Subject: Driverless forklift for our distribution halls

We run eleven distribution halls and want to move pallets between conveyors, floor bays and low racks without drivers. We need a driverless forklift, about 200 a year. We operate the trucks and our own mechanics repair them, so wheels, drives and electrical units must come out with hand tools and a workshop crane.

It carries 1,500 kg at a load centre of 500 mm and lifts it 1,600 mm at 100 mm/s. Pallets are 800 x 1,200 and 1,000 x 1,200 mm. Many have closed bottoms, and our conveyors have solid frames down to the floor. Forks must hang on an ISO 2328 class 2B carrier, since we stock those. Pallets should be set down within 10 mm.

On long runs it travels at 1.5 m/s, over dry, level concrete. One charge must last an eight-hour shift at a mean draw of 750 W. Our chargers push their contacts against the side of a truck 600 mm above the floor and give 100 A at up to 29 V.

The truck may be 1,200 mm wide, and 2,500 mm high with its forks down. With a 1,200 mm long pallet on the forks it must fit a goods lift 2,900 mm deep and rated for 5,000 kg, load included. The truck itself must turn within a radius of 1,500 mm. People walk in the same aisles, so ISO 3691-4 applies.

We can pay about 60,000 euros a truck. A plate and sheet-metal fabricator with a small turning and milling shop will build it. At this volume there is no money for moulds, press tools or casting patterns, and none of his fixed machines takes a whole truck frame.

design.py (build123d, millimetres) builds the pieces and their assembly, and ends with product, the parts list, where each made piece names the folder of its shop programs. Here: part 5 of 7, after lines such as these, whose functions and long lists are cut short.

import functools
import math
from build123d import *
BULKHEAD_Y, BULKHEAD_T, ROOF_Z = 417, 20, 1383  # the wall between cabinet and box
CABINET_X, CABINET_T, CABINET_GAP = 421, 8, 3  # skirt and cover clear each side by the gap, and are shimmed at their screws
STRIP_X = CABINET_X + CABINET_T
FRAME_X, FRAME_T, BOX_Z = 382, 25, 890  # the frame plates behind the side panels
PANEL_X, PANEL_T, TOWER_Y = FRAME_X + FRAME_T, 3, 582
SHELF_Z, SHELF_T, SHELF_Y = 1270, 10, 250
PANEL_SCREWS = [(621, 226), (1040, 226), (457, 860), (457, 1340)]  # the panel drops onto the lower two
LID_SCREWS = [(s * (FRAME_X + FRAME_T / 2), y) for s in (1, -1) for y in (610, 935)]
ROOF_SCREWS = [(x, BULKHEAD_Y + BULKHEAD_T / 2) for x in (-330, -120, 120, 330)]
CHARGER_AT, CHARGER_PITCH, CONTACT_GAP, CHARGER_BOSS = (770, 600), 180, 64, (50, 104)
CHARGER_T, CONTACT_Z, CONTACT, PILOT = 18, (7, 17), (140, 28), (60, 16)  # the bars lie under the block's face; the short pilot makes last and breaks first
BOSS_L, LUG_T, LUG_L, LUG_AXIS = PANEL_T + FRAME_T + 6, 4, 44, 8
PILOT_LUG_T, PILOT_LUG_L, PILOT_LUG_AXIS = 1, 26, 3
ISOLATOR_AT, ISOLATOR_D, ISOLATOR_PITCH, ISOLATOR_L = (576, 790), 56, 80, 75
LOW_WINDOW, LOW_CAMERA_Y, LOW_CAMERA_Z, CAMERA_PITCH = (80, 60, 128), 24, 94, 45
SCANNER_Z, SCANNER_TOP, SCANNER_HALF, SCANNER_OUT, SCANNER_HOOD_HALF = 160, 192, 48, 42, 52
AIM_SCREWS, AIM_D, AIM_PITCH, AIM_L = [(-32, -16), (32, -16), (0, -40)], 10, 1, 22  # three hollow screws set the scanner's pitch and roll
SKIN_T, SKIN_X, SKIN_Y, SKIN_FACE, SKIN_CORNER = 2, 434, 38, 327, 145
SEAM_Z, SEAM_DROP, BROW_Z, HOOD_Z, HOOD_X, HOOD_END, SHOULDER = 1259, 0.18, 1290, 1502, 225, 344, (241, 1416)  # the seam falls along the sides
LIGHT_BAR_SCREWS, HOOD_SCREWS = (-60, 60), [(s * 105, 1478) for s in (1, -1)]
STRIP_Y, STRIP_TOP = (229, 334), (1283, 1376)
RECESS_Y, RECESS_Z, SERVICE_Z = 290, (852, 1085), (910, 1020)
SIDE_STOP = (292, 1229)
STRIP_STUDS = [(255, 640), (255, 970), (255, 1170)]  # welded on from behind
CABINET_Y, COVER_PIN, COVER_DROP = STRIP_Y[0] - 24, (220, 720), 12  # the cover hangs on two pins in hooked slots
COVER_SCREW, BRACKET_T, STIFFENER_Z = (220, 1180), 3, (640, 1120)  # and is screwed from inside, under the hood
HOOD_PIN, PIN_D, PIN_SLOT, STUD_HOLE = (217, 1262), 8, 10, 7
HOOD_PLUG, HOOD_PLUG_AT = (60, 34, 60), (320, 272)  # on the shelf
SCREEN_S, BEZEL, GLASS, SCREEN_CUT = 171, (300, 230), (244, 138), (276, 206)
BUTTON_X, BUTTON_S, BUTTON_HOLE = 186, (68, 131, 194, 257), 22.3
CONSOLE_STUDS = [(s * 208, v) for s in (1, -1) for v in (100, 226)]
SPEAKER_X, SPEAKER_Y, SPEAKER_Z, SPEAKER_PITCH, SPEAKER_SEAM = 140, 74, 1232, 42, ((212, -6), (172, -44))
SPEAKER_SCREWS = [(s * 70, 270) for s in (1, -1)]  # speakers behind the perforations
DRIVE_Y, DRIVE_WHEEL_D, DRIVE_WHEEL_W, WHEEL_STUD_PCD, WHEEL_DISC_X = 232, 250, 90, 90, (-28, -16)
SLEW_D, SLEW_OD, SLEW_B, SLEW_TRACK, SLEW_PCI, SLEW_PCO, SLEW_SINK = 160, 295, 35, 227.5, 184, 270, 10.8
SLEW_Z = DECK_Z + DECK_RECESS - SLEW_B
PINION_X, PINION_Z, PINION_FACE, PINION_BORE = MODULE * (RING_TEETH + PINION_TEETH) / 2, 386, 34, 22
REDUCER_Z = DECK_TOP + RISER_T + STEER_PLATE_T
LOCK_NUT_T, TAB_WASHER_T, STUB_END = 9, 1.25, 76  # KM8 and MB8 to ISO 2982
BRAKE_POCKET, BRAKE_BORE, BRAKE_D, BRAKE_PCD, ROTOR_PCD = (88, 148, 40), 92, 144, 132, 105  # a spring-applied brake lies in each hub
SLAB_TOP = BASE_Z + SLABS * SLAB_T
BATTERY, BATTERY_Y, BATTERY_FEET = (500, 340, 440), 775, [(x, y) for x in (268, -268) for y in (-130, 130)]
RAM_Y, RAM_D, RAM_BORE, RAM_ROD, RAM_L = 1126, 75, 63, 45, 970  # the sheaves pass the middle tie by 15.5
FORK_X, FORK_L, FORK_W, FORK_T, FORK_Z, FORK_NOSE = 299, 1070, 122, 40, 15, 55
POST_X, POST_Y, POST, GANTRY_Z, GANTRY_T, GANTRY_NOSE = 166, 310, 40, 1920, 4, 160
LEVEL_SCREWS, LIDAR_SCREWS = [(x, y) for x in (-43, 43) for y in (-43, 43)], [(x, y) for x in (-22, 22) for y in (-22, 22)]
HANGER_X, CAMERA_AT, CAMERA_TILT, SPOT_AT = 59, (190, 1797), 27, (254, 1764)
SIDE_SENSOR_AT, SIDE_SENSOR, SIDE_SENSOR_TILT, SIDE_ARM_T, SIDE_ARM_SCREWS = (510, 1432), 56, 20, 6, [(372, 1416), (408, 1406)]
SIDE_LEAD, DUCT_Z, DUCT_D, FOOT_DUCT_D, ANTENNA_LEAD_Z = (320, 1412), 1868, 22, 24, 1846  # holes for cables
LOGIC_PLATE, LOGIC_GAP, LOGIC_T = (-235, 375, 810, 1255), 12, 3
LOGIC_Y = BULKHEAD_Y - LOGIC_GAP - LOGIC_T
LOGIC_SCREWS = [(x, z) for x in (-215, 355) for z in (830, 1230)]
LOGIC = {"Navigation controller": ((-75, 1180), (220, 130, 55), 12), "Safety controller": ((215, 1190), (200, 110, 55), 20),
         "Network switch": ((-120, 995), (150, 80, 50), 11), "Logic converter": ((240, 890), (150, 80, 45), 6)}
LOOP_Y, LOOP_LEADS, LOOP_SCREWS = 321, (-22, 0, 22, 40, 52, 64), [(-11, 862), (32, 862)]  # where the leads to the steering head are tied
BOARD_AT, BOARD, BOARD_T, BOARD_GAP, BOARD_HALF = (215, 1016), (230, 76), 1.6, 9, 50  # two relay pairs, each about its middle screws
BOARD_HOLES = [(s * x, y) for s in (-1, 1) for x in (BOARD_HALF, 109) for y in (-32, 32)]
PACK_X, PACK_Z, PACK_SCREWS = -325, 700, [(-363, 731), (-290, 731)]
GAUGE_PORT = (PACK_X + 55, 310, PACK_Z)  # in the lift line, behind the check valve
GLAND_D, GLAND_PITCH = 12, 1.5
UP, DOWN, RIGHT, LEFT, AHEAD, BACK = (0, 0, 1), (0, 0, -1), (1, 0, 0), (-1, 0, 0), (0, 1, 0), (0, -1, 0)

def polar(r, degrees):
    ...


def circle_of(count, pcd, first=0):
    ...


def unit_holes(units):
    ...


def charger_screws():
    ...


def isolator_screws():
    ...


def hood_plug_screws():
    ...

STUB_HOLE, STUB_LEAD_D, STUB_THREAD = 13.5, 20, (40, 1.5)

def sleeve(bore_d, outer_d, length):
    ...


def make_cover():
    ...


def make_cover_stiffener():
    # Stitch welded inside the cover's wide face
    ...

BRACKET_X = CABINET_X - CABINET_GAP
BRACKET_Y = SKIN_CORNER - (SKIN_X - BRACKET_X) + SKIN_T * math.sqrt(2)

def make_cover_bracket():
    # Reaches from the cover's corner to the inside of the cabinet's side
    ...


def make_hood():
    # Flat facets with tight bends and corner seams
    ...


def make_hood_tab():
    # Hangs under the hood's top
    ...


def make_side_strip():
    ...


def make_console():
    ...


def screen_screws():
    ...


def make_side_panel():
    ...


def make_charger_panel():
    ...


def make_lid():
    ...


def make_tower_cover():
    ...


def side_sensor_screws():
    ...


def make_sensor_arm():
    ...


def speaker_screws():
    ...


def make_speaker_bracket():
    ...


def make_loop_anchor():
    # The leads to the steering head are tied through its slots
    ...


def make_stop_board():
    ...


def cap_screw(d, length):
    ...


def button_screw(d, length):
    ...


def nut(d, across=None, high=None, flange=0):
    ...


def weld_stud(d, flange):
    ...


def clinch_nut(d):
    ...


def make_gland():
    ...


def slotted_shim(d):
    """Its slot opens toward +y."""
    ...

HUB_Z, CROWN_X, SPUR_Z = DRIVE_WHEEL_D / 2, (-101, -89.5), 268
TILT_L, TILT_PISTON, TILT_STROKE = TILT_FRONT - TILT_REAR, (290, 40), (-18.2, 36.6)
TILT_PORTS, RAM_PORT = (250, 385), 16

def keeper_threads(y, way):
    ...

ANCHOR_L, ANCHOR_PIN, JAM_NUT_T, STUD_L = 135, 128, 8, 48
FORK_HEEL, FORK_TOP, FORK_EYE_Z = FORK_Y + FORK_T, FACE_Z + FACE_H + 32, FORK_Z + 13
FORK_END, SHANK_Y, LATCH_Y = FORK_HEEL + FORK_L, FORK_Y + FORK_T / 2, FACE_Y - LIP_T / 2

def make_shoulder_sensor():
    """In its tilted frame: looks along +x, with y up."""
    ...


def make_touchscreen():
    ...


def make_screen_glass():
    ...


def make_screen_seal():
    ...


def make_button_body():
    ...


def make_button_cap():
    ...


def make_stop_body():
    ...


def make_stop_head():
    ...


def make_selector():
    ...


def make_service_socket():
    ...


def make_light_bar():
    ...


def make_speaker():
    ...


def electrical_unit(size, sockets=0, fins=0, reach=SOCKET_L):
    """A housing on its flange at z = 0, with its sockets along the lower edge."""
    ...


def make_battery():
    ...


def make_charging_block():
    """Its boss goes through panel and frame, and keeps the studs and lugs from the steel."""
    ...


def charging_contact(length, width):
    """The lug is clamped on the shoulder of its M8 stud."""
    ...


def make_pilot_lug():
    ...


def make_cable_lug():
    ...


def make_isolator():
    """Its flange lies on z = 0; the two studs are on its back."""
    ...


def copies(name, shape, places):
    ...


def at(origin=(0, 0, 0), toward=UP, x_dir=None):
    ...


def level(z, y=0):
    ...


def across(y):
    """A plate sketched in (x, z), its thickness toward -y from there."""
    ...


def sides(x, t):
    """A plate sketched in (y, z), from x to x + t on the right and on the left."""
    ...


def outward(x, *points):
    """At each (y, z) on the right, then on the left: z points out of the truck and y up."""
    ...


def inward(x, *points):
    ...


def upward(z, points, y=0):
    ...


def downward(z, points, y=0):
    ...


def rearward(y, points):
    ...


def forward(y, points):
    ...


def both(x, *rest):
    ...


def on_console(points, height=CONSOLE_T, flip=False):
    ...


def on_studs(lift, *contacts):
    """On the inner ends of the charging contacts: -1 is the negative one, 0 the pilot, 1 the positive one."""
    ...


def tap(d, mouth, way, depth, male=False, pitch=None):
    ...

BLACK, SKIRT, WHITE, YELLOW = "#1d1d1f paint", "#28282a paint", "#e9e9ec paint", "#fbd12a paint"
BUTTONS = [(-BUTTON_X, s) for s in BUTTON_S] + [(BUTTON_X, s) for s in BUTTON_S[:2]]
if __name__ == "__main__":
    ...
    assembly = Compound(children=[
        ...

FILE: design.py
        *copies("Logic plate nut", clinch_nut(5), forward(LOGIC_Y + LOGIC_T, unit_holes(LOGIC) + LOOP_SCREWS)),  # Logic plate nut
        *copies("Loop anchor", make_loop_anchor(), across(LOOP_Y + LOGIC_T)),  # Loop anchor
        *copies("Loop anchor sleeve", sleeve(5.3, 10, LOGIC_Y - LOOP_Y - LOGIC_T), rearward(LOGIC_Y, LOOP_SCREWS)),  # Loop anchor sleeve
        *copies("Loop anchor screw", cap_screw(5, 90), rearward(LOOP_Y, LOOP_SCREWS)),  # Loop anchor screw
        *copies("Logic plate sleeve", sleeve(6.4, 14, LOGIC_GAP), rearward(BULKHEAD_Y, LOGIC_SCREWS)),  # Logic plate sleeve
        *copies("Logic plate screw", cap_screw(6, 25), rearward(LOGIC_Y, LOGIC_SCREWS)),  # Logic plate screw
        *copies("Logic unit screw, thread lock", button_screw(5, 10), rearward(LOGIC_Y - 3, unit_holes(LOGIC))),  # Logic unit screw, thread lock
        *copies("Stop relay board", make_stop_board(), rearward(LOGIC_Y - BOARD_GAP, [BOARD_AT])),  # Stop relay board
        *copies("Board standoff", sleeve(3, 4.2, LOGIC_T + BOARD_GAP), rearward(LOGIC_Y + LOGIC_T, [(BOARD_AT[0] + x, BOARD_AT[1] + z) for x, z in BOARD_HOLES])),  # Board standoff

        *copies("Board screw", cap_screw(3, 8), rearward(LOGIC_Y - BOARD_GAP - BOARD_T, [(BOARD_AT[0] + x, BOARD_AT[1] + z) for x, z in BOARD_HOLES])),  # Board screw
        *copies("Battery", make_battery(), level(SLAB_TOP, BATTERY_Y)),  # Battery
        *copies("Battery screw, thread lock", cap_screw(10, 20), upward(SLAB_TOP + 6, BATTERY_FEET, BATTERY_Y)),  # Battery screw, thread lock
        *copies("Charging block", make_charging_block(), outward(PANEL_X + PANEL_T, CHARGER_AT)[1:]),  # Charging block
        *copies("Charging contact", charging_contact(*CONTACT), [Pos(0, 0, z) * outward(PANEL_X + PANEL_T, CHARGER_AT)[1] for z in (-CONTACT_GAP / 2, CONTACT_GAP / 2)]),  # Charging contact
        *copies("Pilot contact", charging_contact(*PILOT), outward(PANEL_X + PANEL_T, CHARGER_AT)[1:]),  # Pilot contact
        *copies("Charging lug", make_cable_lug(), on_studs(0, -1, 1)),  # Charging lug
        *copies("Pilot lug", make_pilot_lug(), [place * Rot(0, 0, 180) for place in on_studs(0, 0)]),  # Pilot lug
        *copies("Charging stud nut", nut(8, 13, 8, 17), on_studs(LUG_T, -1, 1) + on_studs(PILOT_LUG_T, 0)),  # Charging stud nut
        *copies("Charging block screw", cap_screw(6, 25), outward(PANEL_X + PANEL_T + 10, *charger_screws())[2:]),  # Charging block screw
        *copies("Battery isolator", make_isolator(), outward(PANEL_X + PANEL_T, ISOLATOR_AT)[1:]),  # Battery isolator
        *copies("Isolator screw, thread lock", button_screw(6, 20), outward(PANEL_X + PANEL_T + 5, *isolator_screws())[2:]),  # Isolator screw, thread lock
        *copies("Hood plug", electrical_unit(HOOD_PLUG), upward(SHELF_Z + SHELF_T, [HOOD_PLUG_AT])),  # Hood plug
        *copies("Hood plug screw, thread lock", cap_screw(5, 12), upward(SHELF_Z + SHELF_T + 3, hood_plug_screws())),  # Hood plug screw, thread lock
        *copies("Speaker bracket", make_speaker_bracket(), level(0)),  # Speaker bracket
        *copies("Speaker nut", clinch_nut(4), rearward(SPEAKER_Y, speaker_screws())),  # Speaker nut
        *copies("Speaker bracket screw, thread lock", button_screw(5, 10), upward(SHELF_Z + SHELF_T + SKIN_T, SPEAKER_SCREWS)),  # Speaker bracket screw, thread lock
        *copies("Speaker", make_speaker(), forward(SPEAKER_Y + SKIN_T, both(SPEAKER_X, SPEAKER_Z))),  # Speaker
        *copies("Speaker screw, thread lock", button_screw(4, 8), forward(SPEAKER_Y + SKIN_T + 2, speaker_screws())),  # Speaker screw, thread lock
        *copies("Side panel", make_side_panel(), sides(PANEL_X, PANEL_T)[:1]),  # Side panel
        *copies("Charger panel", make_charger_panel(), sides(PANEL_X, PANEL_T)[1:]),  # Charger panel
        *copies("Lid", make_lid(), level(BOX_Z)),  # Lid
        *copies("Tower cover", make_tower_cover(), level(0)),  # Tower cover
        *copies("Sensor arm nut", clinch_nut(5), rearward(HOOD_END - PANEL_T, [p for s in SIDE_ARM_SCREWS for p in both(*s)])),  # Sensor arm nut
        *copies("Sensor gland", make_gland(), rearward(HOOD_END - PANEL_T, both(*SIDE_LEAD))),  # Sensor gland
        *copies("Gland nut", nut(GLAND_D, 17, 5), forward(HOOD_END, both(*SIDE_LEAD))),  # Gland nut
        *copies("Panel screw, thread lock", button_screw(6, 12), outward(PANEL_X + PANEL_T, *PANEL_SCREWS)),  # Panel screw, thread lock
        *copies("Lid screw, thread lock", button_screw(6, 12), upward(BOX_Z + PANEL_T, LID_SCREWS) + upward(ROOF_Z + PANEL_T, ROOF_SCREWS)),  # Lid screw, thread lock
        *copies("Sensor arm", make_sensor_arm(), across(HOOD_END + SIDE_ARM_T) + forward(HOOD_END, [(0, 0)])),  # Sensor arm
        *copies("Sensor arm screw, thread lock", button_screw(5, 12), forward(HOOD_END + SIDE_ARM_T, [p for s in SIDE_ARM_SCREWS for p in both(*s)])),  # Sensor arm screw, thread lock
        *copies("Shoulder sensor", make_shoulder_sensor(), [p * Rot(0, 0, -SIDE_SENSOR_TILT) for p in rearward(HOOD_END - SIDE_SENSOR / 2, [SIDE_SENSOR_AT]) + forward(HOOD_END - SIDE_SENSOR / 2, both(*SIDE_SENSOR_AT)[1:])]),  # Shoulder sensor
        *copies("Shoulder sensor screw", cap_screw(4, 12), forward(HOOD_END + SIDE_ARM_T, [p for s in side_sensor_screws() for p in both(*s)])),  # Shoulder sensor screw
        *copies("Side strip", make_side_strip(), sides(STRIP_X, SKIN_T)),  # Side strip
        *copies("Cover pin", weld_stud(PIN_D, 9), inward(SKIN_X - SKIN_T, COVER_PIN)),  # Cover pin
        *copies("Cover stiffener", make_cover_stiffener(), [at((0, SKIN_Y + SKIN_T, z), RIGHT, AHEAD) for z in STIFFENER_Z]),  # Cover stiffener
        *copies("Cover bracket", make_cover_bracket(), [at((s * BRACKET_X, BRACKET_Y, COVER_SCREW[1]), (s, 0, 0), AHEAD) for s in (1, -1)]),  # Cover bracket
        *copies("Cover shim", slotted_shim(6), [place * Rot(0, 0, 180) for place in inward(CABINET_X, COVER_SCREW)]),  # Cover shim
        *copies("Cover screw, thread lock", cap_screw(6, 14), inward(BRACKET_X - BRACKET_T, COVER_SCREW)),  # Cover screw, thread lock
        *copies("Hood pin", weld_stud(PIN_D, 9), inward(SKIN_X - SKIN_T, HOOD_PIN)),  # Hood pin
        *copies("Strip stud", weld_stud(5, 6.5), inward(STRIP_X, *STRIP_STUDS)),  # Strip stud
        *copies("Strip nut", nut(5, 8, 5, 11.8), inward(CABINET_X, *STRIP_STUDS)),  # Strip nut
        *copies("Front cover", make_cover(), level(0)),  # Front cover
        *copies("Hood", make_hood(), level(0)),  # Hood
        *copies("Hood tab", make_hood_tab(), rearward(HOOD_END - PANEL_T, HOOD_SCREWS)),  # Hood tab
        *copies("Hood screw, thread lock", button_screw(5, 10), forward(HOOD_END, HOOD_SCREWS)),  # Hood screw, thread lock
        *copies("Console plate", make_console(), on_console([(0, 0)], 0)),  # Console plate
        *copies("Console stud", weld_stud(5, 6.5), on_console(CONSOLE_STUDS, 0, True)),  # Console stud
        *copies("Console nut", nut(5, 8, 5, 11.8), on_console(CONSOLE_STUDS, -SKIN_T, True)),  # Console nut
        *copies("Touchscreen", make_touchscreen(), on_console([(0, SCREEN_S)])),  # Touchscreen
        *copies("Screen glass", make_screen_glass(), on_console([(0, SCREEN_S)])),  # Screen glass
        *copies("Screen seal", make_screen_seal(), on_console([(0, SCREEN_S)])),  # Screen seal
        *copies("Screen screw, nylon patch", cap_screw(4, 8), on_console(screen_screws(), 0, True)),  # Screen screw, nylon patch
        *copies("Button body", make_button_body(), on_console(BUTTONS)),  # Button body
        *copies("Start button", make_button_cap(), on_console(BUTTONS[0:1])),  # Start button
        *copies("Reset button", make_button_cap(), on_console(BUTTONS[1:2])),  # Reset button
        *copies("Halt button", make_button_cap(), on_console(BUTTONS[2:3])),  # Halt button
        *copies("Power button", make_button_cap(), on_console(BUTTONS[3:4])),  # Power button
        *copies("Brake release button", make_button_cap(), on_console(BUTTONS[4:5])),  # Brake release button
        *copies("Confirm button", make_button_cap(), on_console(BUTTONS[5:6])),  # Confirm button
        *copies("Emergency stop body", make_stop_body(), on_console([(BUTTON_X, BUTTON_S[2])]) + outward(STRIP_X + SKIN_T, SIDE_STOP)),  # Emergency stop body
        *copies("Emergency stop button", make_stop_head(), on_console([(BUTTON_X, BUTTON_S[2])]) + outward(STRIP_X + SKIN_T, SIDE_STOP)),  # Emergency stop button
        *copies("Mode selector", make_selector(), on_console([(BUTTON_X, BUTTON_S[3])])),  # Mode selector
        *copies("Service socket", make_service_socket(), outward(CABINET_X, *[((RECESS_Y + STRIP_Y[1]) / 2, z) for z in SERVICE_Z])),  # Service socket
        *copies("Panel nut", nut(22, 26, 5), on_console([(s * BUTTON_X, v) for s in (1, -1) for v in BUTTON_S], 0, True) + inward(STRIP_X, SIDE_STOP) + inward(CABINET_X - 4, *[((RECESS_Y + STRIP_Y[1]) / 2, z) for z in SERVICE_Z])),  # Panel nut
        *copies("Status light bar", make_light_bar(), level(HOOD_Z, POST_Y)),  # Status light bar
        *copies("Light bar screw, thread lock", button_screw(4, 8), downward(HOOD_Z - SKIN_T, [(x, POST_Y) for x in LIGHT_BAR_SCREWS])),  # Light bar screw, thread lock
    ])

    pieces = {
        "Floor plate": {"folder": "floor_plate", "material": "structural steel S355", "finish": BLACK},
        "Bulkhead": {"folder": "bulkhead", "material": "structural steel S355", "finish": BLACK},
        "Cabinet side": {"folder": "cabinet_side", "material": "structural steel S355", "finish": BLACK},
        "Recess plate": {"folder": "recess_plate", "material": "mild steel S235", "finish": BLACK},
        "Frame side": {"folder": "frame_side", "material": "structural steel S355", "finish": BLACK},
        "Front wall": {"folder": "front_wall", "material": "structural steel S355", "finish": BLACK},
        "Cable window edging": {"bought": "rubber edge trim for a 20 mm wall, 540 long", "material": "rubber EPDM", "finish": "black rubber", "grams": 40},
        "Pump window edging": {"bought": "rubber edge trim for a 20 mm wall, 240 long", "material": "rubber EPDM", "finish": "black rubber", "grams": 18},
        "Mast window edging": {"bought": "rubber edge trim for a 20 mm wall, 310 long", "material": "rubber EPDM", "finish": "black rubber", "grams": 24},
        "Bay wall": {"folder": "bay_wall", "material": "structural steel S355", "finish": BLACK},
        "Shelf": {"folder": "shelf", "material": "structural steel S355", "finish": BLACK},
        "Leg": {"folder": "leg", "material": "structural steel S355", "finish": BLACK},
        "Wheel guard": {"folder": "wheel_guard", "material": "mild steel S235", "finish": BLACK},
        "Axle beam": {"folder": "axle_beam", "material": "structural steel S355", "finish": BLACK},
        "Axle boss": {"folder": "axle_boss", "material": "structural steel S355", "finish": BLACK},
        "Stub axle": {"folder": "stub_axle", "material": "steel C45", "finish": "blackened steel"},
        "Stub screw, thread lock": {"bought": "ISO4762 M12x50"},
        "Brake lead grommet": {"bought": "rubber sleeve grommet for a 14 mm hole, 14 x 8, 35 mm wall", "material": "rubber EPDM", "finish": "black rubber", "grams": 5, "flexible": True},
        "Tilt lug": {"folder": "tilt_lug", "material": "structural steel S355", "finish": BLACK},
        "Tilt bearing outer ring": {"bought": "spherical plain bearing GE 25 UK-2RS, 25 x 42 x 20, PTFE lined, 51 kN", "material": "bearing steel", "finish": "ground steel", "grams": 62},
        "Tilt bearing inner ring": {"bought": "spherical plain bearing GE 25 UK-2RS, 25 x 42 x 20, PTFE lined, 51 kN", "material": "bearing steel", "finish": "chrome", "grams": 58},
        "Skirt": {"folder": "skirt", "material": "mild steel S235", "finish": SKIRT},
        "Groove wall": {"folder": "groove_wall", "material": "mild steel S235", "finish": SKIRT},
        "Groove roof": {"folder": "groove_roof", "material": "mild steel S235", "finish": SKIRT},
        "Scanner shelf": {"folder": "scanner_shelf", "material": "mild steel S235", "finish": SKIRT},
        "Camera plate": {"folder": "camera_plate", "material": "mild steel S235", "finish": SKIRT},
        "Skirt shim": {"bought": "slotted shim pack 30 x 18 for M8, 0.5 to 6 in steps of 0.5", "material": "steel", "finish": "blackened steel", "grams": 10},
        "Skirt screw, thread lock": {"bought": "ISO7380 M8x16", "finish": "blackened steel"},
        "Counterweight slab": {"folder": "counterweight_slab", "material": "mild steel S235", "finish": BLACK},
        "Back counterweight": {"folder": "back_counterweight", "material": "mild steel S235", "finish": BLACK},
        "Cabinet counterweight": {"folder": "cabinet_counterweight", "material": "mild steel S235", "finish": BLACK},
        "Tall cabinet counterweight": {"folder": "tall_cabinet_counterweight", "material": "mild steel S235", "finish": BLACK},
        "Tie bolt": {"bought": "ISO4762 M16x180"},
        "Counterweight washer": {"bought": "ISO7089 M20"},
        "Counterweight bolt": {"bought": "ISO4762 M20x55"},
        "Wheel brake stator": {"bought": "spring-applied multi-disc load wheel brake, 200 N m, 24 V 30 W", "material": "steel", "finish": "zinc steel", "grams": 2000},
        "Wheel brake rotor": {"bought": "spring-applied multi-disc load wheel brake, 200 N m, 24 V 30 W", "material": "steel", "finish": "blackened steel", "grams": 650, "threads": [tap(6, (x, y, BRAKE_POCKET[2]), DOWN, 12) for x, y in circle_of(6, ROTOR_PCD)]},
        "Brake screw, thread lock": {"bought": "ISO4762 M6x40"},
        "Rotor screw, thread lock": {"bought": "ISO4762 M6x35"},
        "Wheel hub": {"folder": "wheel_hub", "material": "steel C45", "finish": "zinc steel"},
        "Load tyre": {"bought": "NDI polyurethane (Vulkollan) tread 220 x 100, 95 Shore A, 2,300 kg at 6 km/h, cast and bonded on the hub by a tyre shop", "material": "polyurethane", "finish": "#f08a1c plastic", "grams": 1980},
        "Wheel seal": {"bought": "rotary shaft seal 55 x 75 x 8, type AS, nbr", "material": "rubber NBR", "finish": "black rubber", "grams": 28},
        "Wheel bearing outer ring": {"bought": "taper roller bearing 32009, 45 x 75 x 20, static 80 kN", "material": "bearing steel", "finish": "ground steel", "grams": 100},
        "Wheel bearing inner ring": {"bought": "taper roller bearing 32009, 45 x 75 x 20, static 80 kN", "material": "bearing steel", "finish": "ground steel", "grams": 240},
        "Wheel spacer": {"bought": "ground support and shim washers DIN 988 45 x 55, 14 thick together, chosen for 0.05 end play", "material": "spring steel", "finish": "ground steel", "grams": 85},
        "Axle tab washer": {"bought": "tab washer MB8, 40 x 62 x 1.25", "material": "mild steel", "finish": "steel", "grams": 12},
        "Axle lock nut": {"bought": "shaft nut KM8, M40 x 1.5", "material": "steel", "finish": "blackened steel", "grams": 85, "threads": [tap(STUB_THREAD[0], (0, 0, 0), UP, LOCK_NUT_T, pitch=STUB_THREAD[1])]},
        "Wheel cap": {"folder": "wheel_cap", "material": "steel DC01", "finish": "#4a4c50 paint"},
        "Wheel cap screw, thread lock": {"bought": "ISO7380 M6x12", "finish": "zinc steel"},
        "Deck": {"folder": "deck", "material": "structural steel S355", "finish": BLACK},
        "Deck shim": {"bought": "shim pack 17 x 40, 0.1 to 2 in steps of 0.1", "material": "steel", "finish": "steel", "grams": 8},
        "Deck screw": {"bought": "ISO4762 M16x50"},
        "Slewing bearing outer ring": {"bought": "sealed crossed roller slewing bearing 160 x 295 x 35, static 173 kN", "material": "bearing steel", "finish": "ground steel", "grams": 6550},
        "Slewing bearing inner ring": {"bought": "sealed crossed roller slewing bearing 160 x 295 x 35, static 173 kN", "material": "bearing steel", "finish": "ground steel", "grams": 4850},
        "Slewing bearing screw": {"bought": "ISO4762 M10x40"},
        "Gearbox housing": {"bought": "upright wheel drive gearbox, spur and bevel, 28:1, 2,000 kg wheel load, oil filled with lip seals", "material": "cast iron", "finish": "#3c4146 paint", "grams": 21000, "threads": [tap(10, (x, y, SLEW_Z), DOWN, 24) for x, y in circle_of(12, SLEW_PCI)]},
        "Gearbox input pinion": {"bought": "upright wheel drive gearbox, spur and bevel, 28:1, 2,000 kg wheel load, oil filled with lip seals", "material": "steel", "finish": "ground steel", "grams": 800},
        "Gearbox layshaft": {"bought": "upright wheel drive gearbox, spur and bevel, 28:1, 2,000 kg wheel load, oil filled with lip seals", "material": "steel", "finish": "ground steel", "grams": 2100},
        "Gearbox hub": {"bought": "upright wheel drive gearbox, spur and bevel, 28:1, 2,000 kg wheel load, oil filled with lip seals", "material": "steel", "finish": "ground steel", "grams": 5000, "threads": [tap(12, (WHEEL_DISC_X[0] + 28, y, HUB_Z + z), LEFT, 24, True) for y, z in circle_of(5, WHEEL_STUD_PCD)]},
        "Gearbox taper roller bearing": {"bought": "upright wheel drive gearbox, spur and bevel, 28:1, 2,000 kg wheel load, oil filled with lip seals", "material": "bearing steel", "finish": "ground steel", "grams": 390},
        "Drive wheel rim": {"bought": "polyurethane drive wheel 250 x 90, five holes on 90", "material": "cast iron", "finish": "grey paint", "grams": 6000},
        "Drive tyre": {"bought": "polyurethane drive wheel 250 x 90, five holes on 90", "material": "polyurethane", "finish": "#f08a1c plastic", "grams": 1900},
        "Wheel nut": {"bought": "serrated flange nut M12", "material": "steel", "finish": "zinc steel", "grams": 19, "threads": [tap(12, (0, 0, 0), UP, 12)]},
        "Ring gear": {"folder": "ring_gear", "material": "alloy steel 42CrMo4", "finish": "blackened steel"},
        "Ring gear screw": {"bought": "ISO4762 M10x110"},
        "Steering stop screw, thread lock": {"bought": "ISO4762 M10x20"},
        "Traction motor stator": {"bought": "AC traction motor 24 V 3 kW, 15 N m up to 1,900 rpm, 3,300 rpm at most, IP54, with spring-applied brake 16 N m and two-channel encoder", "material": "aluminium", "finish": "cast aluminium", "grams": 17000},
        "Traction motor rotor": {"bought": "AC traction motor 24 V 3 kW, 15 N m up to 1,900 rpm, 3,300 rpm at most, IP54, with spring-applied brake 16 N m and two-channel encoder", "material": "steel", "finish": "steel", "grams": 10000},
        "Traction brake": {"bought": "AC traction motor 24 V 3 kW, 15 N m up to 1,900 rpm, 3,300 rpm at most, IP54, with spring-applied brake 16 N m and two-channel encoder", "material": "steel", "finish": "zinc steel", "grams": 3400},
        "Traction encoder": {"bought": "AC traction motor 24 V 3 kW, 15 N m up to 1,900 rpm, 3,300 rpm at most, IP54, with spring-applied brake 16 N m and two-channel encoder", "material": "aluminium", "finish": "black plastic", "grams": 250},
        "Motor screw": {"bought": "ISO4762 M8x25"},
        "Steering riser": {"folder": "steering_riser", "material": "mild steel S235", "finish": BLACK},
        "Steering plate": {"folder": "steering_plate", "material": "structural steel S355", "finish": BLACK},
        "Riser screw": {"bought": "ISO4762 M10x90"},
        "Riser dowel": {"bought": "ISO2338 12x90"},
        "Steering reducer": {"bought": "servo motor 24 V 750 W, 2.4 N m, 3,000 rpm, with two-channel absolute encoder and planetary reducer 40:1", "material": "steel", "finish": "cast aluminium", "grams": 2200},
        "Steering reducer carrier": {"bought": "servo motor 24 V 750 W, 2.4 N m, 3,000 rpm, with two-channel absolute encoder and planetary reducer 40:1", "material": "steel", "finish": "ground steel", "grams": 1200, "threads": [tap(6, (0, 0, PINION_Z + 0.5 - REDUCER_Z), UP, 16)]},
        "Steering motor stator": {"bought": "servo motor 24 V 750 W, 2.4 N m, 3,000 rpm, with two-channel absolute encoder and planetary reducer 40:1", "material": "aluminium", "finish": "black paint", "grams": 2100},
        "Steering motor rotor": {"bought": "servo motor 24 V 750 W, 2.4 N m, 3,000 rpm, with two-channel absolute encoder and planetary reducer 40:1", "material": "steel", "finish": "steel", "grams": 1000},
        "Reducer screw": {"bought": "ISO4762 M6x22"},
        "Steering pinion": {"folder": "steering_pinion", "material": "alloy steel 42CrMo4", "finish": "blackened steel"},
        "Pinion washer": {"bought": "shaft end washer 6.6 x 30 x 2", "material": "steel", "finish": "zinc steel", "grams": 10},
        "Pinion screw, thread lock": {"bought": "ISO7380 M6x16"},
        "Steering limit switch": {"bought": "inductive proximity switch M8 x 1, 24 V", "material": "brass", "finish": "nickel", "grams": 20, "threads": [tap(8, (0, 0, 0), UP, 27, True, 1)]},
        "Tilt cylinder barrel": {"bought": "hydraulic cylinder 50/30 x 55, clevis ends for 25 mm pins, tapped for keepers, 180 bar, with load-holding valve", "material": "steel", "finish": "black paint", "grams": 5200, "threads": keeper_threads(0, 1)},
        "Tilt cylinder rod": {"bought": "hydraulic cylinder 50/30 x 55, clevis ends for 25 mm pins, tapped for keepers, 180 bar, with load-holding valve", "material": "steel", "finish": "chrome", "grams": 2100, "threads": keeper_threads(TILT_L, -1)},
        "Tilt pin": {"folder": "tilt_pin", "material": "alloy steel 42CrMo4", "finish": "blackened steel"},
        "Pin keeper": {"folder": "pin_keeper", "material": "mild steel S235", "finish": "zinc steel"},
        "Pin keeper screw, thread lock": {"bought": "ISO4762 M6x16"},
        "Power pack manifold": {"bought": "hydraulic power pack 24 V 3 kW, 140 bar, 9.4 l/min, with filter, check, relief, lift, proportional lowering and tilt valves", "material": "aluminium", "finish": "aluminium", "grams": 5900, "threads": [tap(10, (x - PACK_X, BULKHEAD_Y, z), BACK, 22) for x, z in PACK_SCREWS] + [tap(14, (GAUGE_PORT[0] - PACK_X, *GAUGE_PORT[1:]), LEFT, 14, pitch=1.5)]},
        "Power pack tank": {"bought": "hydraulic power pack 24 V 3 kW, 140 bar, 9.4 l/min, with filter, check, relief, lift, proportional lowering and tilt valves", "material": "HDPE", "finish": "white plastic", "grams": 4300},
        "Power pack motor": {"bought": "hydraulic power pack 24 V 3 kW, 140 bar, 9.4 l/min, with filter, check, relief, lift, proportional lowering and tilt valves", "material": "steel", "finish": "black paint", "grams": 11000},
        "Power pack screw": {"bought": "ISO4762 M10x40"},
        "Load pressure sensor": {"bought": "two-channel pressure transducer 250 bar, M14 x 1.5 (ISO 6149), 4 to 20 mA", "material": "stainless steel", "finish": "stainless steel", "grams": 110, "threads": [tap(14, (0, 0, 0), DOWN, 12, True, 1.5)]},
        "Mast upright": {"folder": "mast_upright", "material": "structural steel S355", "finish": BLACK},
        "Mast foot": {"folder": "mast_foot", "material": "structural steel S355", "finish": BLACK},
        "Foot tie": {"folder": "foot_tie", "material": "structural steel S355", "finish": BLACK},
        "Lower tie": {"folder": "lower_tie", "material": "structural steel S355", "finish": BLACK},
        "Middle tie": {"folder": "middle_tie", "material": "structural steel S355", "finish": BLACK},
        "Top tube": {"folder": "top_tube", "material": "structural steel S355", "finish": BLACK},
        "Corner plate": {"folder": "corner_plate", "material": "structural steel S355", "finish": BLACK},
        "Trunnion": {"folder": "trunnion", "material": "structural steel S355", "finish": BLACK},
        "Ram collar": {"folder": "ram_collar", "material": "structural steel S355", "finish": BLACK},
        "Trunnion block": {"folder": "trunnion_block", "material": "structural steel S355", "finish": BLACK},
        "Trunnion bearing outer ring": {"bought": "spherical plain bearing GE 35 UK-2RS, 35 x 55 x 25, PTFE lined, 110 kN", "material": "bearing steel", "finish": "ground steel", "grams": 115},
        "Trunnion bearing inner ring": {"bought": "spherical plain bearing GE 35 UK-2RS, 35 x 55 x 25, PTFE lined, 110 kN", "material": "bearing steel", "finish": "chrome", "grams": 115},
        "Trunnion shim": {"bought": "shim pack 35 x 45, 0.5 to 3.5 in steps of 0.25", "material": "steel", "finish": "steel", "grams": 10},
        "Shear pin": {"bought": "slotted spring pin ISO 8752 14 x 24, heavy duty", "material": "spring steel", "finish": "blackened steel", "grams": 18},
        "Trunnion screw, thread lock": {"bought": "ISO4762 M12x90", "finish": "blackened steel"},
        "Lift stop screw, thread lock": {"bought": "ISO4762 M16x20", "finish": "blackened steel"},
        "Lift cylinder barrel": {"bought": "single-acting hydraulic lift cylinder 63/45 x 825, 180 bar", "material": "steel", "finish": "black paint", "grams": 11500, "threads": [tap(16, (-RAM_D / 2, 0, RAM_PORT), RIGHT, 14, pitch=1.5)]},
        "Lift cylinder rod": {"bought": "single-acting hydraulic lift cylinder 63/45 x 825, 180 bar", "material": "steel", "finish": "chrome", "grams": 12800},
        "Hose-burst valve": {"bought": "hose-burst valve M16 x 1.5 with swivel elbow, 250 bar", "material": "steel", "finish": "zinc steel", "grams": 190, "threads": [tap(16, (0, 0, 0), DOWN, 12, True, 1.5)]},
        "Collar screw, thread lock": {"bought": "ISO4026 M10x20"},
        "Crosshead": {"folder": "crosshead", "material": "structural steel S355", "finish": "#6f7277 paint"},
        "Chain guard": {"folder": "chain_guard", "material": "mild steel S235", "finish": "#6f7277 paint"},
        "Crosshead screw, thread lock": {"bought": "ISO4026 M8x25"},
        "Crosshead plug screw, thread lock": {"bought": "ISO4762 M8x12", "finish": "zinc steel"},
        "Sheave shaft": {"folder": "sheave_shaft", "material": "alloy steel 42CrMo4", "finish": "blackened steel"},
        "Sheave spacer": {"folder": "sheave_spacer", "material": "mild steel S235", "finish": "blackened steel"},
        "Chain sheave": {"folder": "chain_sheave", "material": "alloy steel 42CrMo4", "finish": "blackened steel"},
        "Sheave bearing outer ring": {"bought": "ball bearing 6008-2RS, 40 x 68 x 15", "material": "bearing steel", "finish": "ground steel", "grams": 115},
        "Sheave bearing inner ring": {"bought": "ball bearing 6008-2RS, 40 x 68 x 15", "material": "bearing steel", "finish": "ground steel", "grams": 80},
        "Pulley spacer": {"folder": "pulley_spacer", "material": "mild steel S235", "finish": "blackened steel"},
        "Cable pulley": {"folder": "cable_pulley", "material": "acetal (POM)", "finish": "#4a4c50 plastic"},
        "Shaft keeper": {"folder": "shaft_keeper", "material": "mild steel S235", "finish": BLACK},
        "Keeper screw, thread lock": {"bought": "ISO7380 M10x20", "finish": "blackened steel"},
        "Chain anchor": {"bought": "leaf chain anchor M16 for BL534, with split pin hole", "material": "steel", "finish": "blackened steel", "grams": 360, "threads": [tap(16, (0, 0, -ANCHOR_L), UP, ANCHOR_L - 10, True)]},
        "Anchor nut": {"bought": "ISO4032 M16"},
        "Anchor jam nut": {"bought": "ISO4035 M16"},
        "Anchor split pin": {"bought": "cotter pin 4 x 25, zinc-plated steel", "material": "mild steel", "finish": "zinc steel", "grams": 2.9, "set": True},
        "Cable clamp": {"folder": "cable_clamp", "material": "acetal (POM)", "finish": "black plastic"},
        "Cable gland": {"bought": "GLAND M12", "finish": "black plastic"},
        "Clamp bush": {"bought": "spacer sleeve 8.4 x 12 x 40", "material": "steel", "finish": "blackened steel", "grams": 18},
        "Clamp washer": {"bought": "ISO7089 M8", "finish": "blackened steel"},
        "Clamp sleeve": {"bought": "spacer sleeve 8.4 x 16 x 37", "material": "steel", "finish": "blackened steel", "grams": 42},
        "Clamp screw": {"bought": "ISO4762 M8x90", "finish": "blackened steel"},
        "Switch bracket": {"folder": "switch_bracket", "material": "mild steel S235", "finish": BLACK},
        "Switch bracket screw, thread lock": {"bought": "ISO4762 M6x16", "finish": "zinc steel"},
        "Top limit switch": {"bought": "roller lever limit switch with spring return, 2 NC, IP67", "material": "zinc", "finish": "black plastic", "grams": 200},
        "Top switch lever": {"bought": "roller lever limit switch with spring return, 2 NC, IP67", "material": "steel", "finish": "blackened steel", "grams": 80},
        "Switch screw": {"bought": "ISO4762 M5x35", "finish": "blackened steel"},
        "Switch nut": {"bought": "serrated flange nut M5", "material": "steel", "finish": "blackened steel", "grams": 2, "threads": [tap(5, (0, 0, 0), UP, 5)]},
        "Height encoder": {"bought": "two-channel draw-wire absolute encoder, 2 m, CANopen and SSI", "material": "aluminium", "finish": "blue paint", "grams": 900},
        "Encoder screw, thread lock": {"bought": "ISO4762 M5x12"},
        "Tilt encoder": {"bought": "inclinometer (absolute tilt encoder), CANopen", "material": "PBT", "finish": "black plastic", "grams": 120},
        "Tilt encoder screw, thread lock": {"bought": "ISO4762 M5x12"},
        "Carriage cheek": {"folder": "carriage_cheek", "material": "structural steel S355", "finish": BLACK},
        "Carriage back": {"folder": "carriage_back", "material": "structural steel S355", "finish": BLACK},
        "Carriage face": {"folder": "carriage_face", "material": "structural steel S355", "finish": BLACK},
        "Carriage post": {"folder": "carriage_post", "material": "structural steel S355", "finish": BLACK},
        "Chain lug": {"folder": "chain_lug", "material": "structural steel S355", "finish": BLACK},
        "Carriage tab": {"folder": "carriage_tab", "material": "mild steel S235", "finish": BLACK},
        "Roller shim": {"bought": "shim pack 25 x 50, 0.5 to 3.5 in steps of 0.25", "material": "steel", "finish": "steel", "grams": 23},
        "Mast roller stud": {"bought": "combined mast roller 88.4 with stud M20, 68 kN", "material": "bearing steel", "finish": "ground steel", "grams": 590, "threads": [tap(20, (0, 0, -STUD_L), UP, 24, True)]},
        "Mast roller": {"bought": "combined mast roller 88.4 with stud M20, 68 kN", "material": "bearing steel", "finish": "ground steel", "grams": 880},
        "Roller nut, thread lock": {"bought": "ISO4032 M20"},
        "Fork": {"bought": "forged fork arm ISO 2328 class 2B, 1,070 x 122 x 40, bored for a tip sensor", "material": "alloy steel 42CrMo4", "finish": BLACK, "grams": 62000, "threads": [tap(16, (0, LATCH_Y, FORK_TOP), DOWN, 32, pitch=1.5), tap(16, (0, FORK_END - FORK_NOSE, FORK_EYE_Z), BACK, 45, pitch=1)]},
        "Fork latch": {"bought": "spring index plunger M16 x 1.5, pin 14", "material": "steel", "finish": "blackened steel", "grams": 90, "threads": [tap(16, (0, 0, 0), DOWN, 30, True, 1.5)]},
        "Fork tip sensor": {"bought": "photoelectric sensor M16 x 1, 24 V", "material": "brass", "finish": "black plastic", "grams": 40, "threads": [tap(16, (0, 0, 0), DOWN, 40, True, 1)]},
        "Fork stop screw, thread lock": {"bought": "ISO4762 M8x12", "finish": "blackened steel"},
        "Heel plate": {"folder": "heel_plate", "material": "mild steel S235", "finish": BLACK},
        "Heel plate screw, thread lock": {"bought": "ISO7380 M6x16", "finish": "blackened steel"},
        "Heel grommet": {"bought": "rubber grommet for a 22 mm hole, 22 x 18, 6 mm wall", "material": "rubber EPDM", "finish": "black rubber", "grams": 2, "flexible": True},
        "Pallet sensor": {"bought": "time-of-flight distance sensor, 20 to 1,300 mm, 24 V 1 W", "material": "zinc", "finish": "black plastic", "grams": 70},
        "Fork camera": {"bought": "3D pallet detection camera, 24 V 4 W, Ethernet", "material": "aluminium", "finish": "#232426 paint", "grams": 110},
        "Pallet sensor screw, thread lock": {"bought": "ISO4762 M4x30", "finish": "blackened steel"},
        "Carriage junction box": {"bought": "sensor junction box, seven M12 sockets with an Ethernet feed-through, IP67", "material": "PBT", "finish": "black plastic", "grams": 260},
        "Junction box screw, thread lock": {"bought": "ISO4762 M5x12"},
        "Backrest hoop": {"folder": "backrest_hoop", "material": "mild steel S235", "finish": BLACK},
        "Backrest rail": {"folder": "backrest_rail", "material": "mild steel S235", "finish": BLACK},
        "Backrest slat": {"folder": "backrest_slat", "material": "mild steel S235", "finish": BLACK},
        "Backrest screw, thread lock": {"bought": "ISO7380 M10x25", "finish": "blackened steel"},
        "Gantry foot": {"folder": "gantry_foot", "material": "mild steel S235", "finish": BLACK},
        "Gantry post": {"folder": "gantry_post", "material": "mild steel S235", "finish": BLACK},
        "Gantry head": {"folder": "gantry_head", "material": "mild steel S235", "finish": BLACK},
        "Gantry tube": {"folder": "gantry_tube", "material": "stainless steel 304", "finish": "polished stainless steel"},
        "Post grommet": {"bought": "rubber grommet for a 22 mm hole, 22 x 18, 9 mm wall", "material": "rubber EPDM", "finish": "black rubber", "grams": 3, "flexible": True},
        "Lidar gland": {"bought": "GLAND M12", "finish": "black plastic"},
        "Antenna grommet": {"bought": "rubber grommet for a 9 mm hole, 9 x 6, 5 mm wall", "material": "rubber EPDM", "finish": "black rubber", "grams": 0.7, "flexible": True},
        "Shelf grommet": {"bought": "rubber grommet for a 24 mm hole, 24 x 20, 18 mm wall", "material": "rubber EPDM", "finish": "black rubber", "grams": 5, "flexible": True},
        "Gantry screw": {"bought": "ISO4762 M8x16"},
        "Camera hanger": {"folder": "camera_hanger", "material": "mild steel S235", "finish": BLACK},
        "Lidar base": {"folder": "lidar_base", "material": "aluminium 6061-T6", "finish": BLACK},
        "Levelling plate": {"folder": "levelling_plate", "material": "aluminium 6061-T6", "finish": BLACK},
        "Levelling sleeve": {"bought": "spacer sleeve 5.3 x 10 x 10", "material": "steel", "finish": "blackened steel", "grams": 4},
        "Levelling screw": {"bought": "ISO4762 M5x35", "finish": "blackened steel"},
        "Navigation lidar": {"bought": "navigation lidar, 360 degrees, 30 m, 24 V 10 W, Ethernet", "material": "aluminium", "finish": "black plastic", "grams": 700, "threads": [tap(5, (x, y, 0), UP, 10) for x, y in LIDAR_SCREWS]},
        "Lidar ring": {"bought": "navigation lidar, 360 degrees, 30 m, 24 V 10 W, Ethernet", "material": "ABS", "finish": "#12a868 plastic", "grams": 60},
        "Lidar window": {"bought": "navigation lidar, 360 degrees, 30 m, 24 V 10 W, Ethernet", "material": "PC", "finish": "#d0141c plastic", "grams": 45},
        "Lidar screw": {"bought": "ISO7380 M5x16", "finish": "blackened steel"},
        "Obstacle camera": {"bought": "3D obstacle camera, time of flight, 24 V 10 W, Ethernet", "material": "aluminium", "finish": "#232426 paint", "grams": 750, "threads": [tap(5, (s * (HANGER_X - 3), *polar(22, a)), (-s, 0, 0), 9) for s in (1, -1) for a in (90, 330)]},
        "Obstacle camera window": {"bought": "3D obstacle camera, time of flight, 24 V 10 W, Ethernet", "material": "PC", "finish": "#a8803a plastic", "grams": 30},
        "Warning spot lamp": {"bought": "blue LED warning spot 24 V 6 W", "material": "aluminium", "finish": "black paint", "grams": 380, "threads": [tap(5, (s * (HANGER_X - 3), 0, 0), (-s, 0, 0), 9) for s in (1, -1)]},
        "Hanger screw, thread lock": {"bought": "ISO7380 M5x10", "finish": "blackened steel"},
        "Pallet rack camera": {"bought": "wide-angle camera on a swivel foot, 24 V 4 W, Ethernet", "material": "aluminium", "finish": "#2c2d30 paint", "grams": 320},
        "Rack camera screw, thread lock": {"bought": "ISO7380 M5x10", "finish": "blackened steel"},
        "Antenna plate": {"folder": "antenna_plate", "material": "mild steel S235", "finish": BLACK},
        "Gantry fitting screw, thread lock": {"bought": "ISO7380 M5x10", "finish": "blackened steel"},
        "Antenna": {"bought": "Wi-Fi antenna 2.4 and 5 GHz, M12 panel mount", "material": "ABS", "finish": "black plastic", "grams": 45, "threads": [tap(12, (0, 0, 0), DOWN, 12, True, 1)]},
        "Antenna nut": {"bought": "panel nut M12 x 1", "material": "brass", "finish": "nickel", "grams": 3, "threads": [tap(12, (0, 0, 0), UP, 4, pitch=1)]},
        "Side lamp": {"bought": "LED boundary lamp on a swivel foot, 24 V 5 W", "material": "aluminium", "finish": "#1c1c1e paint", "grams": 260},
        "Side lamp lens": {"bought": "LED boundary lamp on a swivel foot, 24 V 5 W", "material": "PC", "finish": "clear", "grams": 20},
        "Safety scanner": {"bought": "safety laser scanner, 275 degrees, 3 m field, 24 V 4 W", "material": "aluminium", "finish": "#2c2d30 paint", "grams": 650, "threads": [tap(5, (x, y, SCANNER_TOP), DOWN, 16) for x, y in AIM_SCREWS]},
        "Scanner window": {"bought": "safety laser scanner, 275 degrees, 3 m field, 24 V 4 W", "material": "PC", "finish": "#0c0c0e plastic", "grams": 40},
        "Scanner aiming screw": {"bought": "hollow levelling screw M10 x 1 x 18 for an M5 screw", "material": "steel", "finish": "zinc steel", "grams": 9, "threads": [tap(AIM_D, (0, 0, 0), UP, AIM_L - 4, True, AIM_PITCH)]},
        "Scanner screw, thread lock": {"bought": "ISO7380 M5x35"},
        "Scanner grommet": {"bought": "rubber grommet for a 16 mm hole, 16 x 10, 4 mm wall", "material": "rubber EPDM", "finish": "black rubber", "grams": 2, "flexible": True},
        "Scanner hood": {"folder": "scanner_hood", "material": "steel DC01", "finish": SKIRT},
        "Scanner hood screw, thread lock": {"bought": "ISO7380 M4x8", "finish": "blackened steel"},
        "Floor camera": {"bought": "3D depth camera, 24 V 3 W", "material": "aluminium", "finish": "aluminium", "grams": 210, "threads": [tap(4, (s * CAMERA_PITCH / 2, 0, 0), BACK, 8) for s in (1, -1)]},
        "Floor camera screw": {"bought": "ISO4762 M4x10"},
        "Bumper edge": {"bought": "wrap-round safety switch edge 32 x 26 on its rail, 8k2", "material": "rubber EPDM", "finish": "black rubber", "grams": 950},
        "Bumper rail": {"bought": "wrap-round safety switch edge 32 x 26 on its rail, 8k2", "material": "aluminium", "finish": BLACK, "grams": 680},
        "Side bumper edge": {"bought": "straight safety switch edge 22 x 26 x 563 on its rail, 8k2", "material": "rubber EPDM", "finish": "black rubber", "grams": 240},
        "Side bumper rail": {"bought": "straight safety switch edge 22 x 26 x 563 on its rail, 8k2", "material": "aluminium", "finish": "aluminium", "grams": 300},
        "Bumper screw, thread lock": {"bought": "ISO7380 M5x12"},
        "Navigation controller": {"bought": "navigation computer with PLC, Wi-Fi and CANopen, 24 V 40 W", "material": "aluminium", "finish": "#30343a paint", "grams": 1800},
        "Safety controller": {"bought": "two-channel safety controller with speed and position monitor, analogue inputs and Ethernet, 24 V 15 W", "material": "aluminium", "finish": "yellow plastic", "grams": 1100},
        "Network switch": {"bought": "Ethernet switch, 10 ports that also supply their devices, 24 V 50 W", "material": "aluminium", "finish": "blue paint", "grams": 650},
        "Logic converter": {"bought": "isolated DC-DC converter 24 V to 24 V, 300 W", "material": "aluminium", "finish": "aluminium", "grams": 900},
        "Traction drive": {"bought": "AC motor controller 24 V 350 A with safe torque off, CANopen", "material": "aluminium", "finish": "black plastic", "grams": 2800},
        "Pump drive": {"bought": "DC pump controller 24 V 250 A with valve outputs, CANopen", "material": "aluminium", "finish": "black plastic", "grams": 1900},
        "Steering drive": {"bought": "servo drive 24 V 80 A with safe torque off, CANopen", "material": "aluminium", "finish": "#30343a paint", "grams": 800},
        "Main contactor": {"bought": "DC contactor 24 V 400 A with forced-guided auxiliary contact", "material": "aluminium", "finish": "black plastic", "grams": 700},
        "Main fuse": {"bought": "fuse 300 A in its holder", "material": "aluminium", "finish": "clear", "grams": 180},
        "Branch fuses": {"bought": "two-way fuse holder, 200 A and 60 A", "material": "aluminium", "finish": "clear", "grams": 220},

        "Logic fuse": {"bought": "fuse 20 A in its holder", "material": "aluminium", "finish": "clear", "grams": 40},
        "Charge fuse": {"bought": "fuse 125 A in its holder", "material": "aluminium", "finish": "clear", "grams": 120},
        "Pump contactor": {"bought": "DC contactor 24 V 250 A with forced-guided auxiliary contact and a 6 W coil with its own suppressor", "material": "aluminium", "finish": "black plastic", "grams": 550},
        "Precharge unit": {"bought": "precharge unit 24 V: fuse, switch, 5 ohm resistor and link voltage signal", "material": "aluminium", "finish": "aluminium", "grams": 160},
        "Charge contactor": {"bought": "two-pole DC contactor 24 V 150 A, normally open, with forced-guided auxiliary contact and a 10 W coil with its own suppressor", "material": "aluminium", "finish": "black plastic", "grams": 950},
        "Drive screw, thread lock": {"bought": "ISO4762 M5x12"},
        "Fan": {"bought": "fan 80 x 25, 24 V 3 W", "material": "PBT", "finish": "black plastic", "grams": 85},
        "Fan guard": {"bought": "finger guard 80 x 80", "material": "steel", "finish": "zinc steel", "grams": 30},
        "Fan screw": {"bought": "ISO4762 M4x35"},
        "Logic plate": {"folder": "logic_plate", "material": "aluminium 5052-H32", "finish": "aluminium"},
        "Logic plate nut": {"bought": "CLINCH M5"},
        "Loop anchor": {"folder": "loop_anchor", "material": "aluminium 5052-H32", "finish": "aluminium"},
        "Loop anchor sleeve": {"bought": "aluminium spacer 5.3 x 10 x 78", "material": "aluminium", "finish": "aluminium", "grams": 12},
        "Loop anchor screw": {"bought": "ISO4762 M5x90"},
        "Logic plate sleeve": {"bought": "aluminium spacer 6.4 x 14 x 12", "material": "aluminium", "finish": "aluminium", "grams": 4},
        "Logic plate screw": {"bought": "ISO4762 M6x25"},
        "Logic unit screw, thread lock": {"bought": "ISO7380 M5x10"},
        "Stop relay board": {"folder": "stop_relay_board", "material": "FR4", "finish": "green plastic"},
        "Board standoff": {"bought": "STANDOFF M3x12"},
        "Board screw": {"bought": "ISO4762 M3x8"},
        "Battery": {"bought": "LiFePO4 battery 25.6 V 300 Ah in a steel case, with battery manager, protection, thermistors and plug", "material": "steel", "finish": "#27303a paint", "grams": 100000},
        "Battery screw, thread lock": {"bought": "ISO4762 M10x20"},
        "Charging block": {"bought": "charging contact plate, two poles and a pilot on M8 studs, 150 A", "material": "PA6", "finish": "black plastic", "grams": 600},
        "Charging contact": {"bought": "charging contact plate, two poles and a pilot on M8 studs, 150 A", "material": "copper", "finish": "copper", "grams": 420, "threads": [tap(8, (0, 0, -BOSS_L - 16), UP, 15, True)]},
        "Pilot contact": {"bought": "charging contact plate, two poles and a pilot on M8 studs, 150 A", "material": "copper", "finish": "copper", "grams": 150, "threads": [tap(8, (0, 0, -BOSS_L - 16), UP, 15, True)]},
        "Charging lug": {"bought": "crimp cable lug 50 mm2, M8, with heat-shrink sleeve", "material": "copper", "finish": "nickel", "grams": 35},
        "Pilot lug": {"bought": "crimp ring terminal 1.5 mm2, M8, with heat-shrink sleeve", "material": "copper", "finish": "nickel", "grams": 4},
        "Charging stud nut": {"bought": "serrated flange nut M8", "material": "brass", "finish": "brass", "grams": 8, "threads": [tap(8, (0, 0, 0), UP, 8)]},
        "Charging block screw": {"bought": "ISO4762 M6x25"},
        "Battery isolator": {"bought": "battery isolator switch 300 A, lockable, panel mount", "material": "PA6", "finish": "#c8202a plastic", "grams": 480},
        "Isolator screw, thread lock": {"bought": "ISO7380 M6x20", "finish": "blackened steel"},
        "Hood plug": {"bought": "heavy-duty connector, 32 poles and Ethernet, in a surface housing with locking lever", "material": "aluminium", "finish": "grey paint", "grams": 240},
        "Hood plug screw, thread lock": {"bought": "ISO4762 M5x12"},
        "Speaker bracket": {"folder": "speaker_bracket", "material": "steel DC01", "finish": BLACK},
        "Speaker nut": {"bought": "CLINCH M4"},
        "Speaker bracket screw, thread lock": {"bought": "ISO7380 M5x10"},
        "Speaker": {"bought": "loudspeaker 52 mm, 8 ohm 5 W", "material": "steel", "finish": "black plastic", "grams": 90},
        "Speaker screw, thread lock": {"bought": "ISO7380 M4x8"},
        "Side panel": {"folder": "side_panel", "material": "steel DC01", "finish": BLACK},
        "Charger panel": {"folder": "charger_panel", "material": "steel DC01", "finish": BLACK},
        "Lid": {"folder": "lid", "material": "steel DC01", "finish": BLACK},
        "Tower cover": {"folder": "tower_cover", "material": "steel DC01", "finish": BLACK},
        "Sensor arm nut": {"bought": "CLINCH M5"},
        "Sensor gland": {"bought": "GLAND M12", "finish": "black plastic"},
        "Gland nut": {"bought": "lock nut for a cable gland M12 x 1.5", "material": "PA6", "finish": "black plastic", "grams": 1, "threads": [tap(GLAND_D, (0, 0, 0), UP, 5, pitch=GLAND_PITCH)]},
        "Panel screw, thread lock": {"bought": "ISO7380 M6x12", "finish": "blackened steel"},
        "Lid screw, thread lock": {"bought": "ISO7380 M6x12", "finish": "blackened steel"},
        "Sensor arm": {"folder": "sensor_arm", "material": "mild steel S235", "finish": BLACK},
        "Sensor arm screw, thread lock": {"bought": "ISO7380 M5x12", "finish": "blackened steel"},
        "Shoulder sensor": {"bought": "side obstacle sensor, time of flight, 24 V 3 W", "material": "aluminium", "finish": "#3a3b3e paint", "grams": 260, "threads": [tap(4, (x, 0, s * SIDE_SENSOR / 2), (0, 0, -s), 8) for x in (-15, 15) for s in (1, -1)]},
        "Shoulder sensor screw": {"bought": "ISO4762 M4x12", "finish": "blackened steel"},
        "Side strip": {"folder": "side_strip", "material": "steel DC01", "finish": YELLOW},
        "Cover pin": {"bought": "short-cycle weld pin ISO 13918 US 8 x 16", "material": "steel", "finish": "steel", "grams": 7},
        "Cover stiffener": {"folder": "cover_stiffener", "material": "mild steel S235", "finish": WHITE},
        "Cover bracket": {"folder": "cover_bracket", "material": "steel DC01", "finish": WHITE},
        "Cover shim": {"bought": "slotted shim pack 30 x 18 for M6, 0.5 to 6 in steps of 0.5", "material": "steel", "finish": "steel", "grams": 11},
        "Cover screw, thread lock": {"bought": "ISO4762 M6x14"},
        "Hood pin": {"bought": "short-cycle weld pin ISO 13918 US 8 x 16", "material": "steel", "finish": "steel", "grams": 7},
        "Strip stud": {"bought": "capacitor discharge weld stud M5 x 16", "material": "steel", "finish": "steel", "grams": 3, "threads": [tap(5, (0, 0, 16), DOWN, 15, True)]},
        "Strip nut": {"bought": "serrated flange nut M5", "material": "steel", "finish": "zinc steel", "grams": 2, "threads": [tap(5, (0, 0, 0), UP, 5)]},
        "Front cover": {"folder": "front_cover", "material": "steel DC01", "finish": WHITE},
        "Hood": {"folder": "hood", "material": "steel DC01", "finish": WHITE},
        "Hood tab": {"folder": "hood_tab", "material": "mild steel S235", "finish": WHITE},
        "Hood screw, thread lock": {"bought": "ISO7380 M5x10", "finish": "blackened steel"},
        "Console plate": {"folder": "console_plate", "material": "steel DC01", "finish": BLACK},
        "Console stud": {"bought": "capacitor discharge weld stud M5 x 16", "material": "steel", "finish": "steel", "grams": 3, "threads": [tap(5, (0, 0, 16), DOWN, 15, True)]},
        "Console nut": {"bought": "serrated flange nut M5", "material": "steel", "finish": "zinc steel", "grams": 2, "threads": [tap(5, (0, 0, 0), UP, 5)]},
        "Touchscreen": {"bought": "touchscreen panel, 10 inch, with brass inserts, 24 V 12 W, Ethernet", "material": "ABS", "finish": "#e9eaec plastic", "grams": 1200, "threads": [tap(4, (x, v - SCREEN_S, 0), UP, 6) for x, v in screen_screws()]},
        "Screen glass": {"bought": "touchscreen panel, 10 inch, with brass inserts, 24 V 12 W, Ethernet", "material": "glass", "finish": "#17181a plastic", "grams": 200},
        "Screen seal": {"bought": "touchscreen panel, 10 inch, with brass inserts, 24 V 12 W, Ethernet", "material": "rubber EPDM", "finish": "black rubber", "grams": 10},
        "Screen screw, nylon patch": {"bought": "ISO4762 M4x8"},
        "Button body": {"bought": "lit push button 22 mm, momentary, 1 NO, 24 V", "material": "brass", "finish": "aluminium", "grams": 45, "threads": [tap(22, (0, 0, 0), DOWN, 16, True, 1.5)]},
        "Start button": {"bought": "lit push button 22 mm, momentary, 1 NO, 24 V", "material": "PC", "finish": "#1db339 plastic", "grams": 3},
        "Reset button": {"bought": "lit push button 22 mm, momentary, 1 NO, 24 V", "material": "PC", "finish": "#f2b705 plastic", "grams": 3},
        "Halt button": {"bought": "lit push button 22 mm, momentary, 1 NO, 24 V", "material": "PC", "finish": "#d8202a plastic", "grams": 3},
        "Power button": {"bought": "lit push button 22 mm, momentary, 1 NO, 24 V", "material": "PC", "finish": "#77797c plastic", "grams": 3},
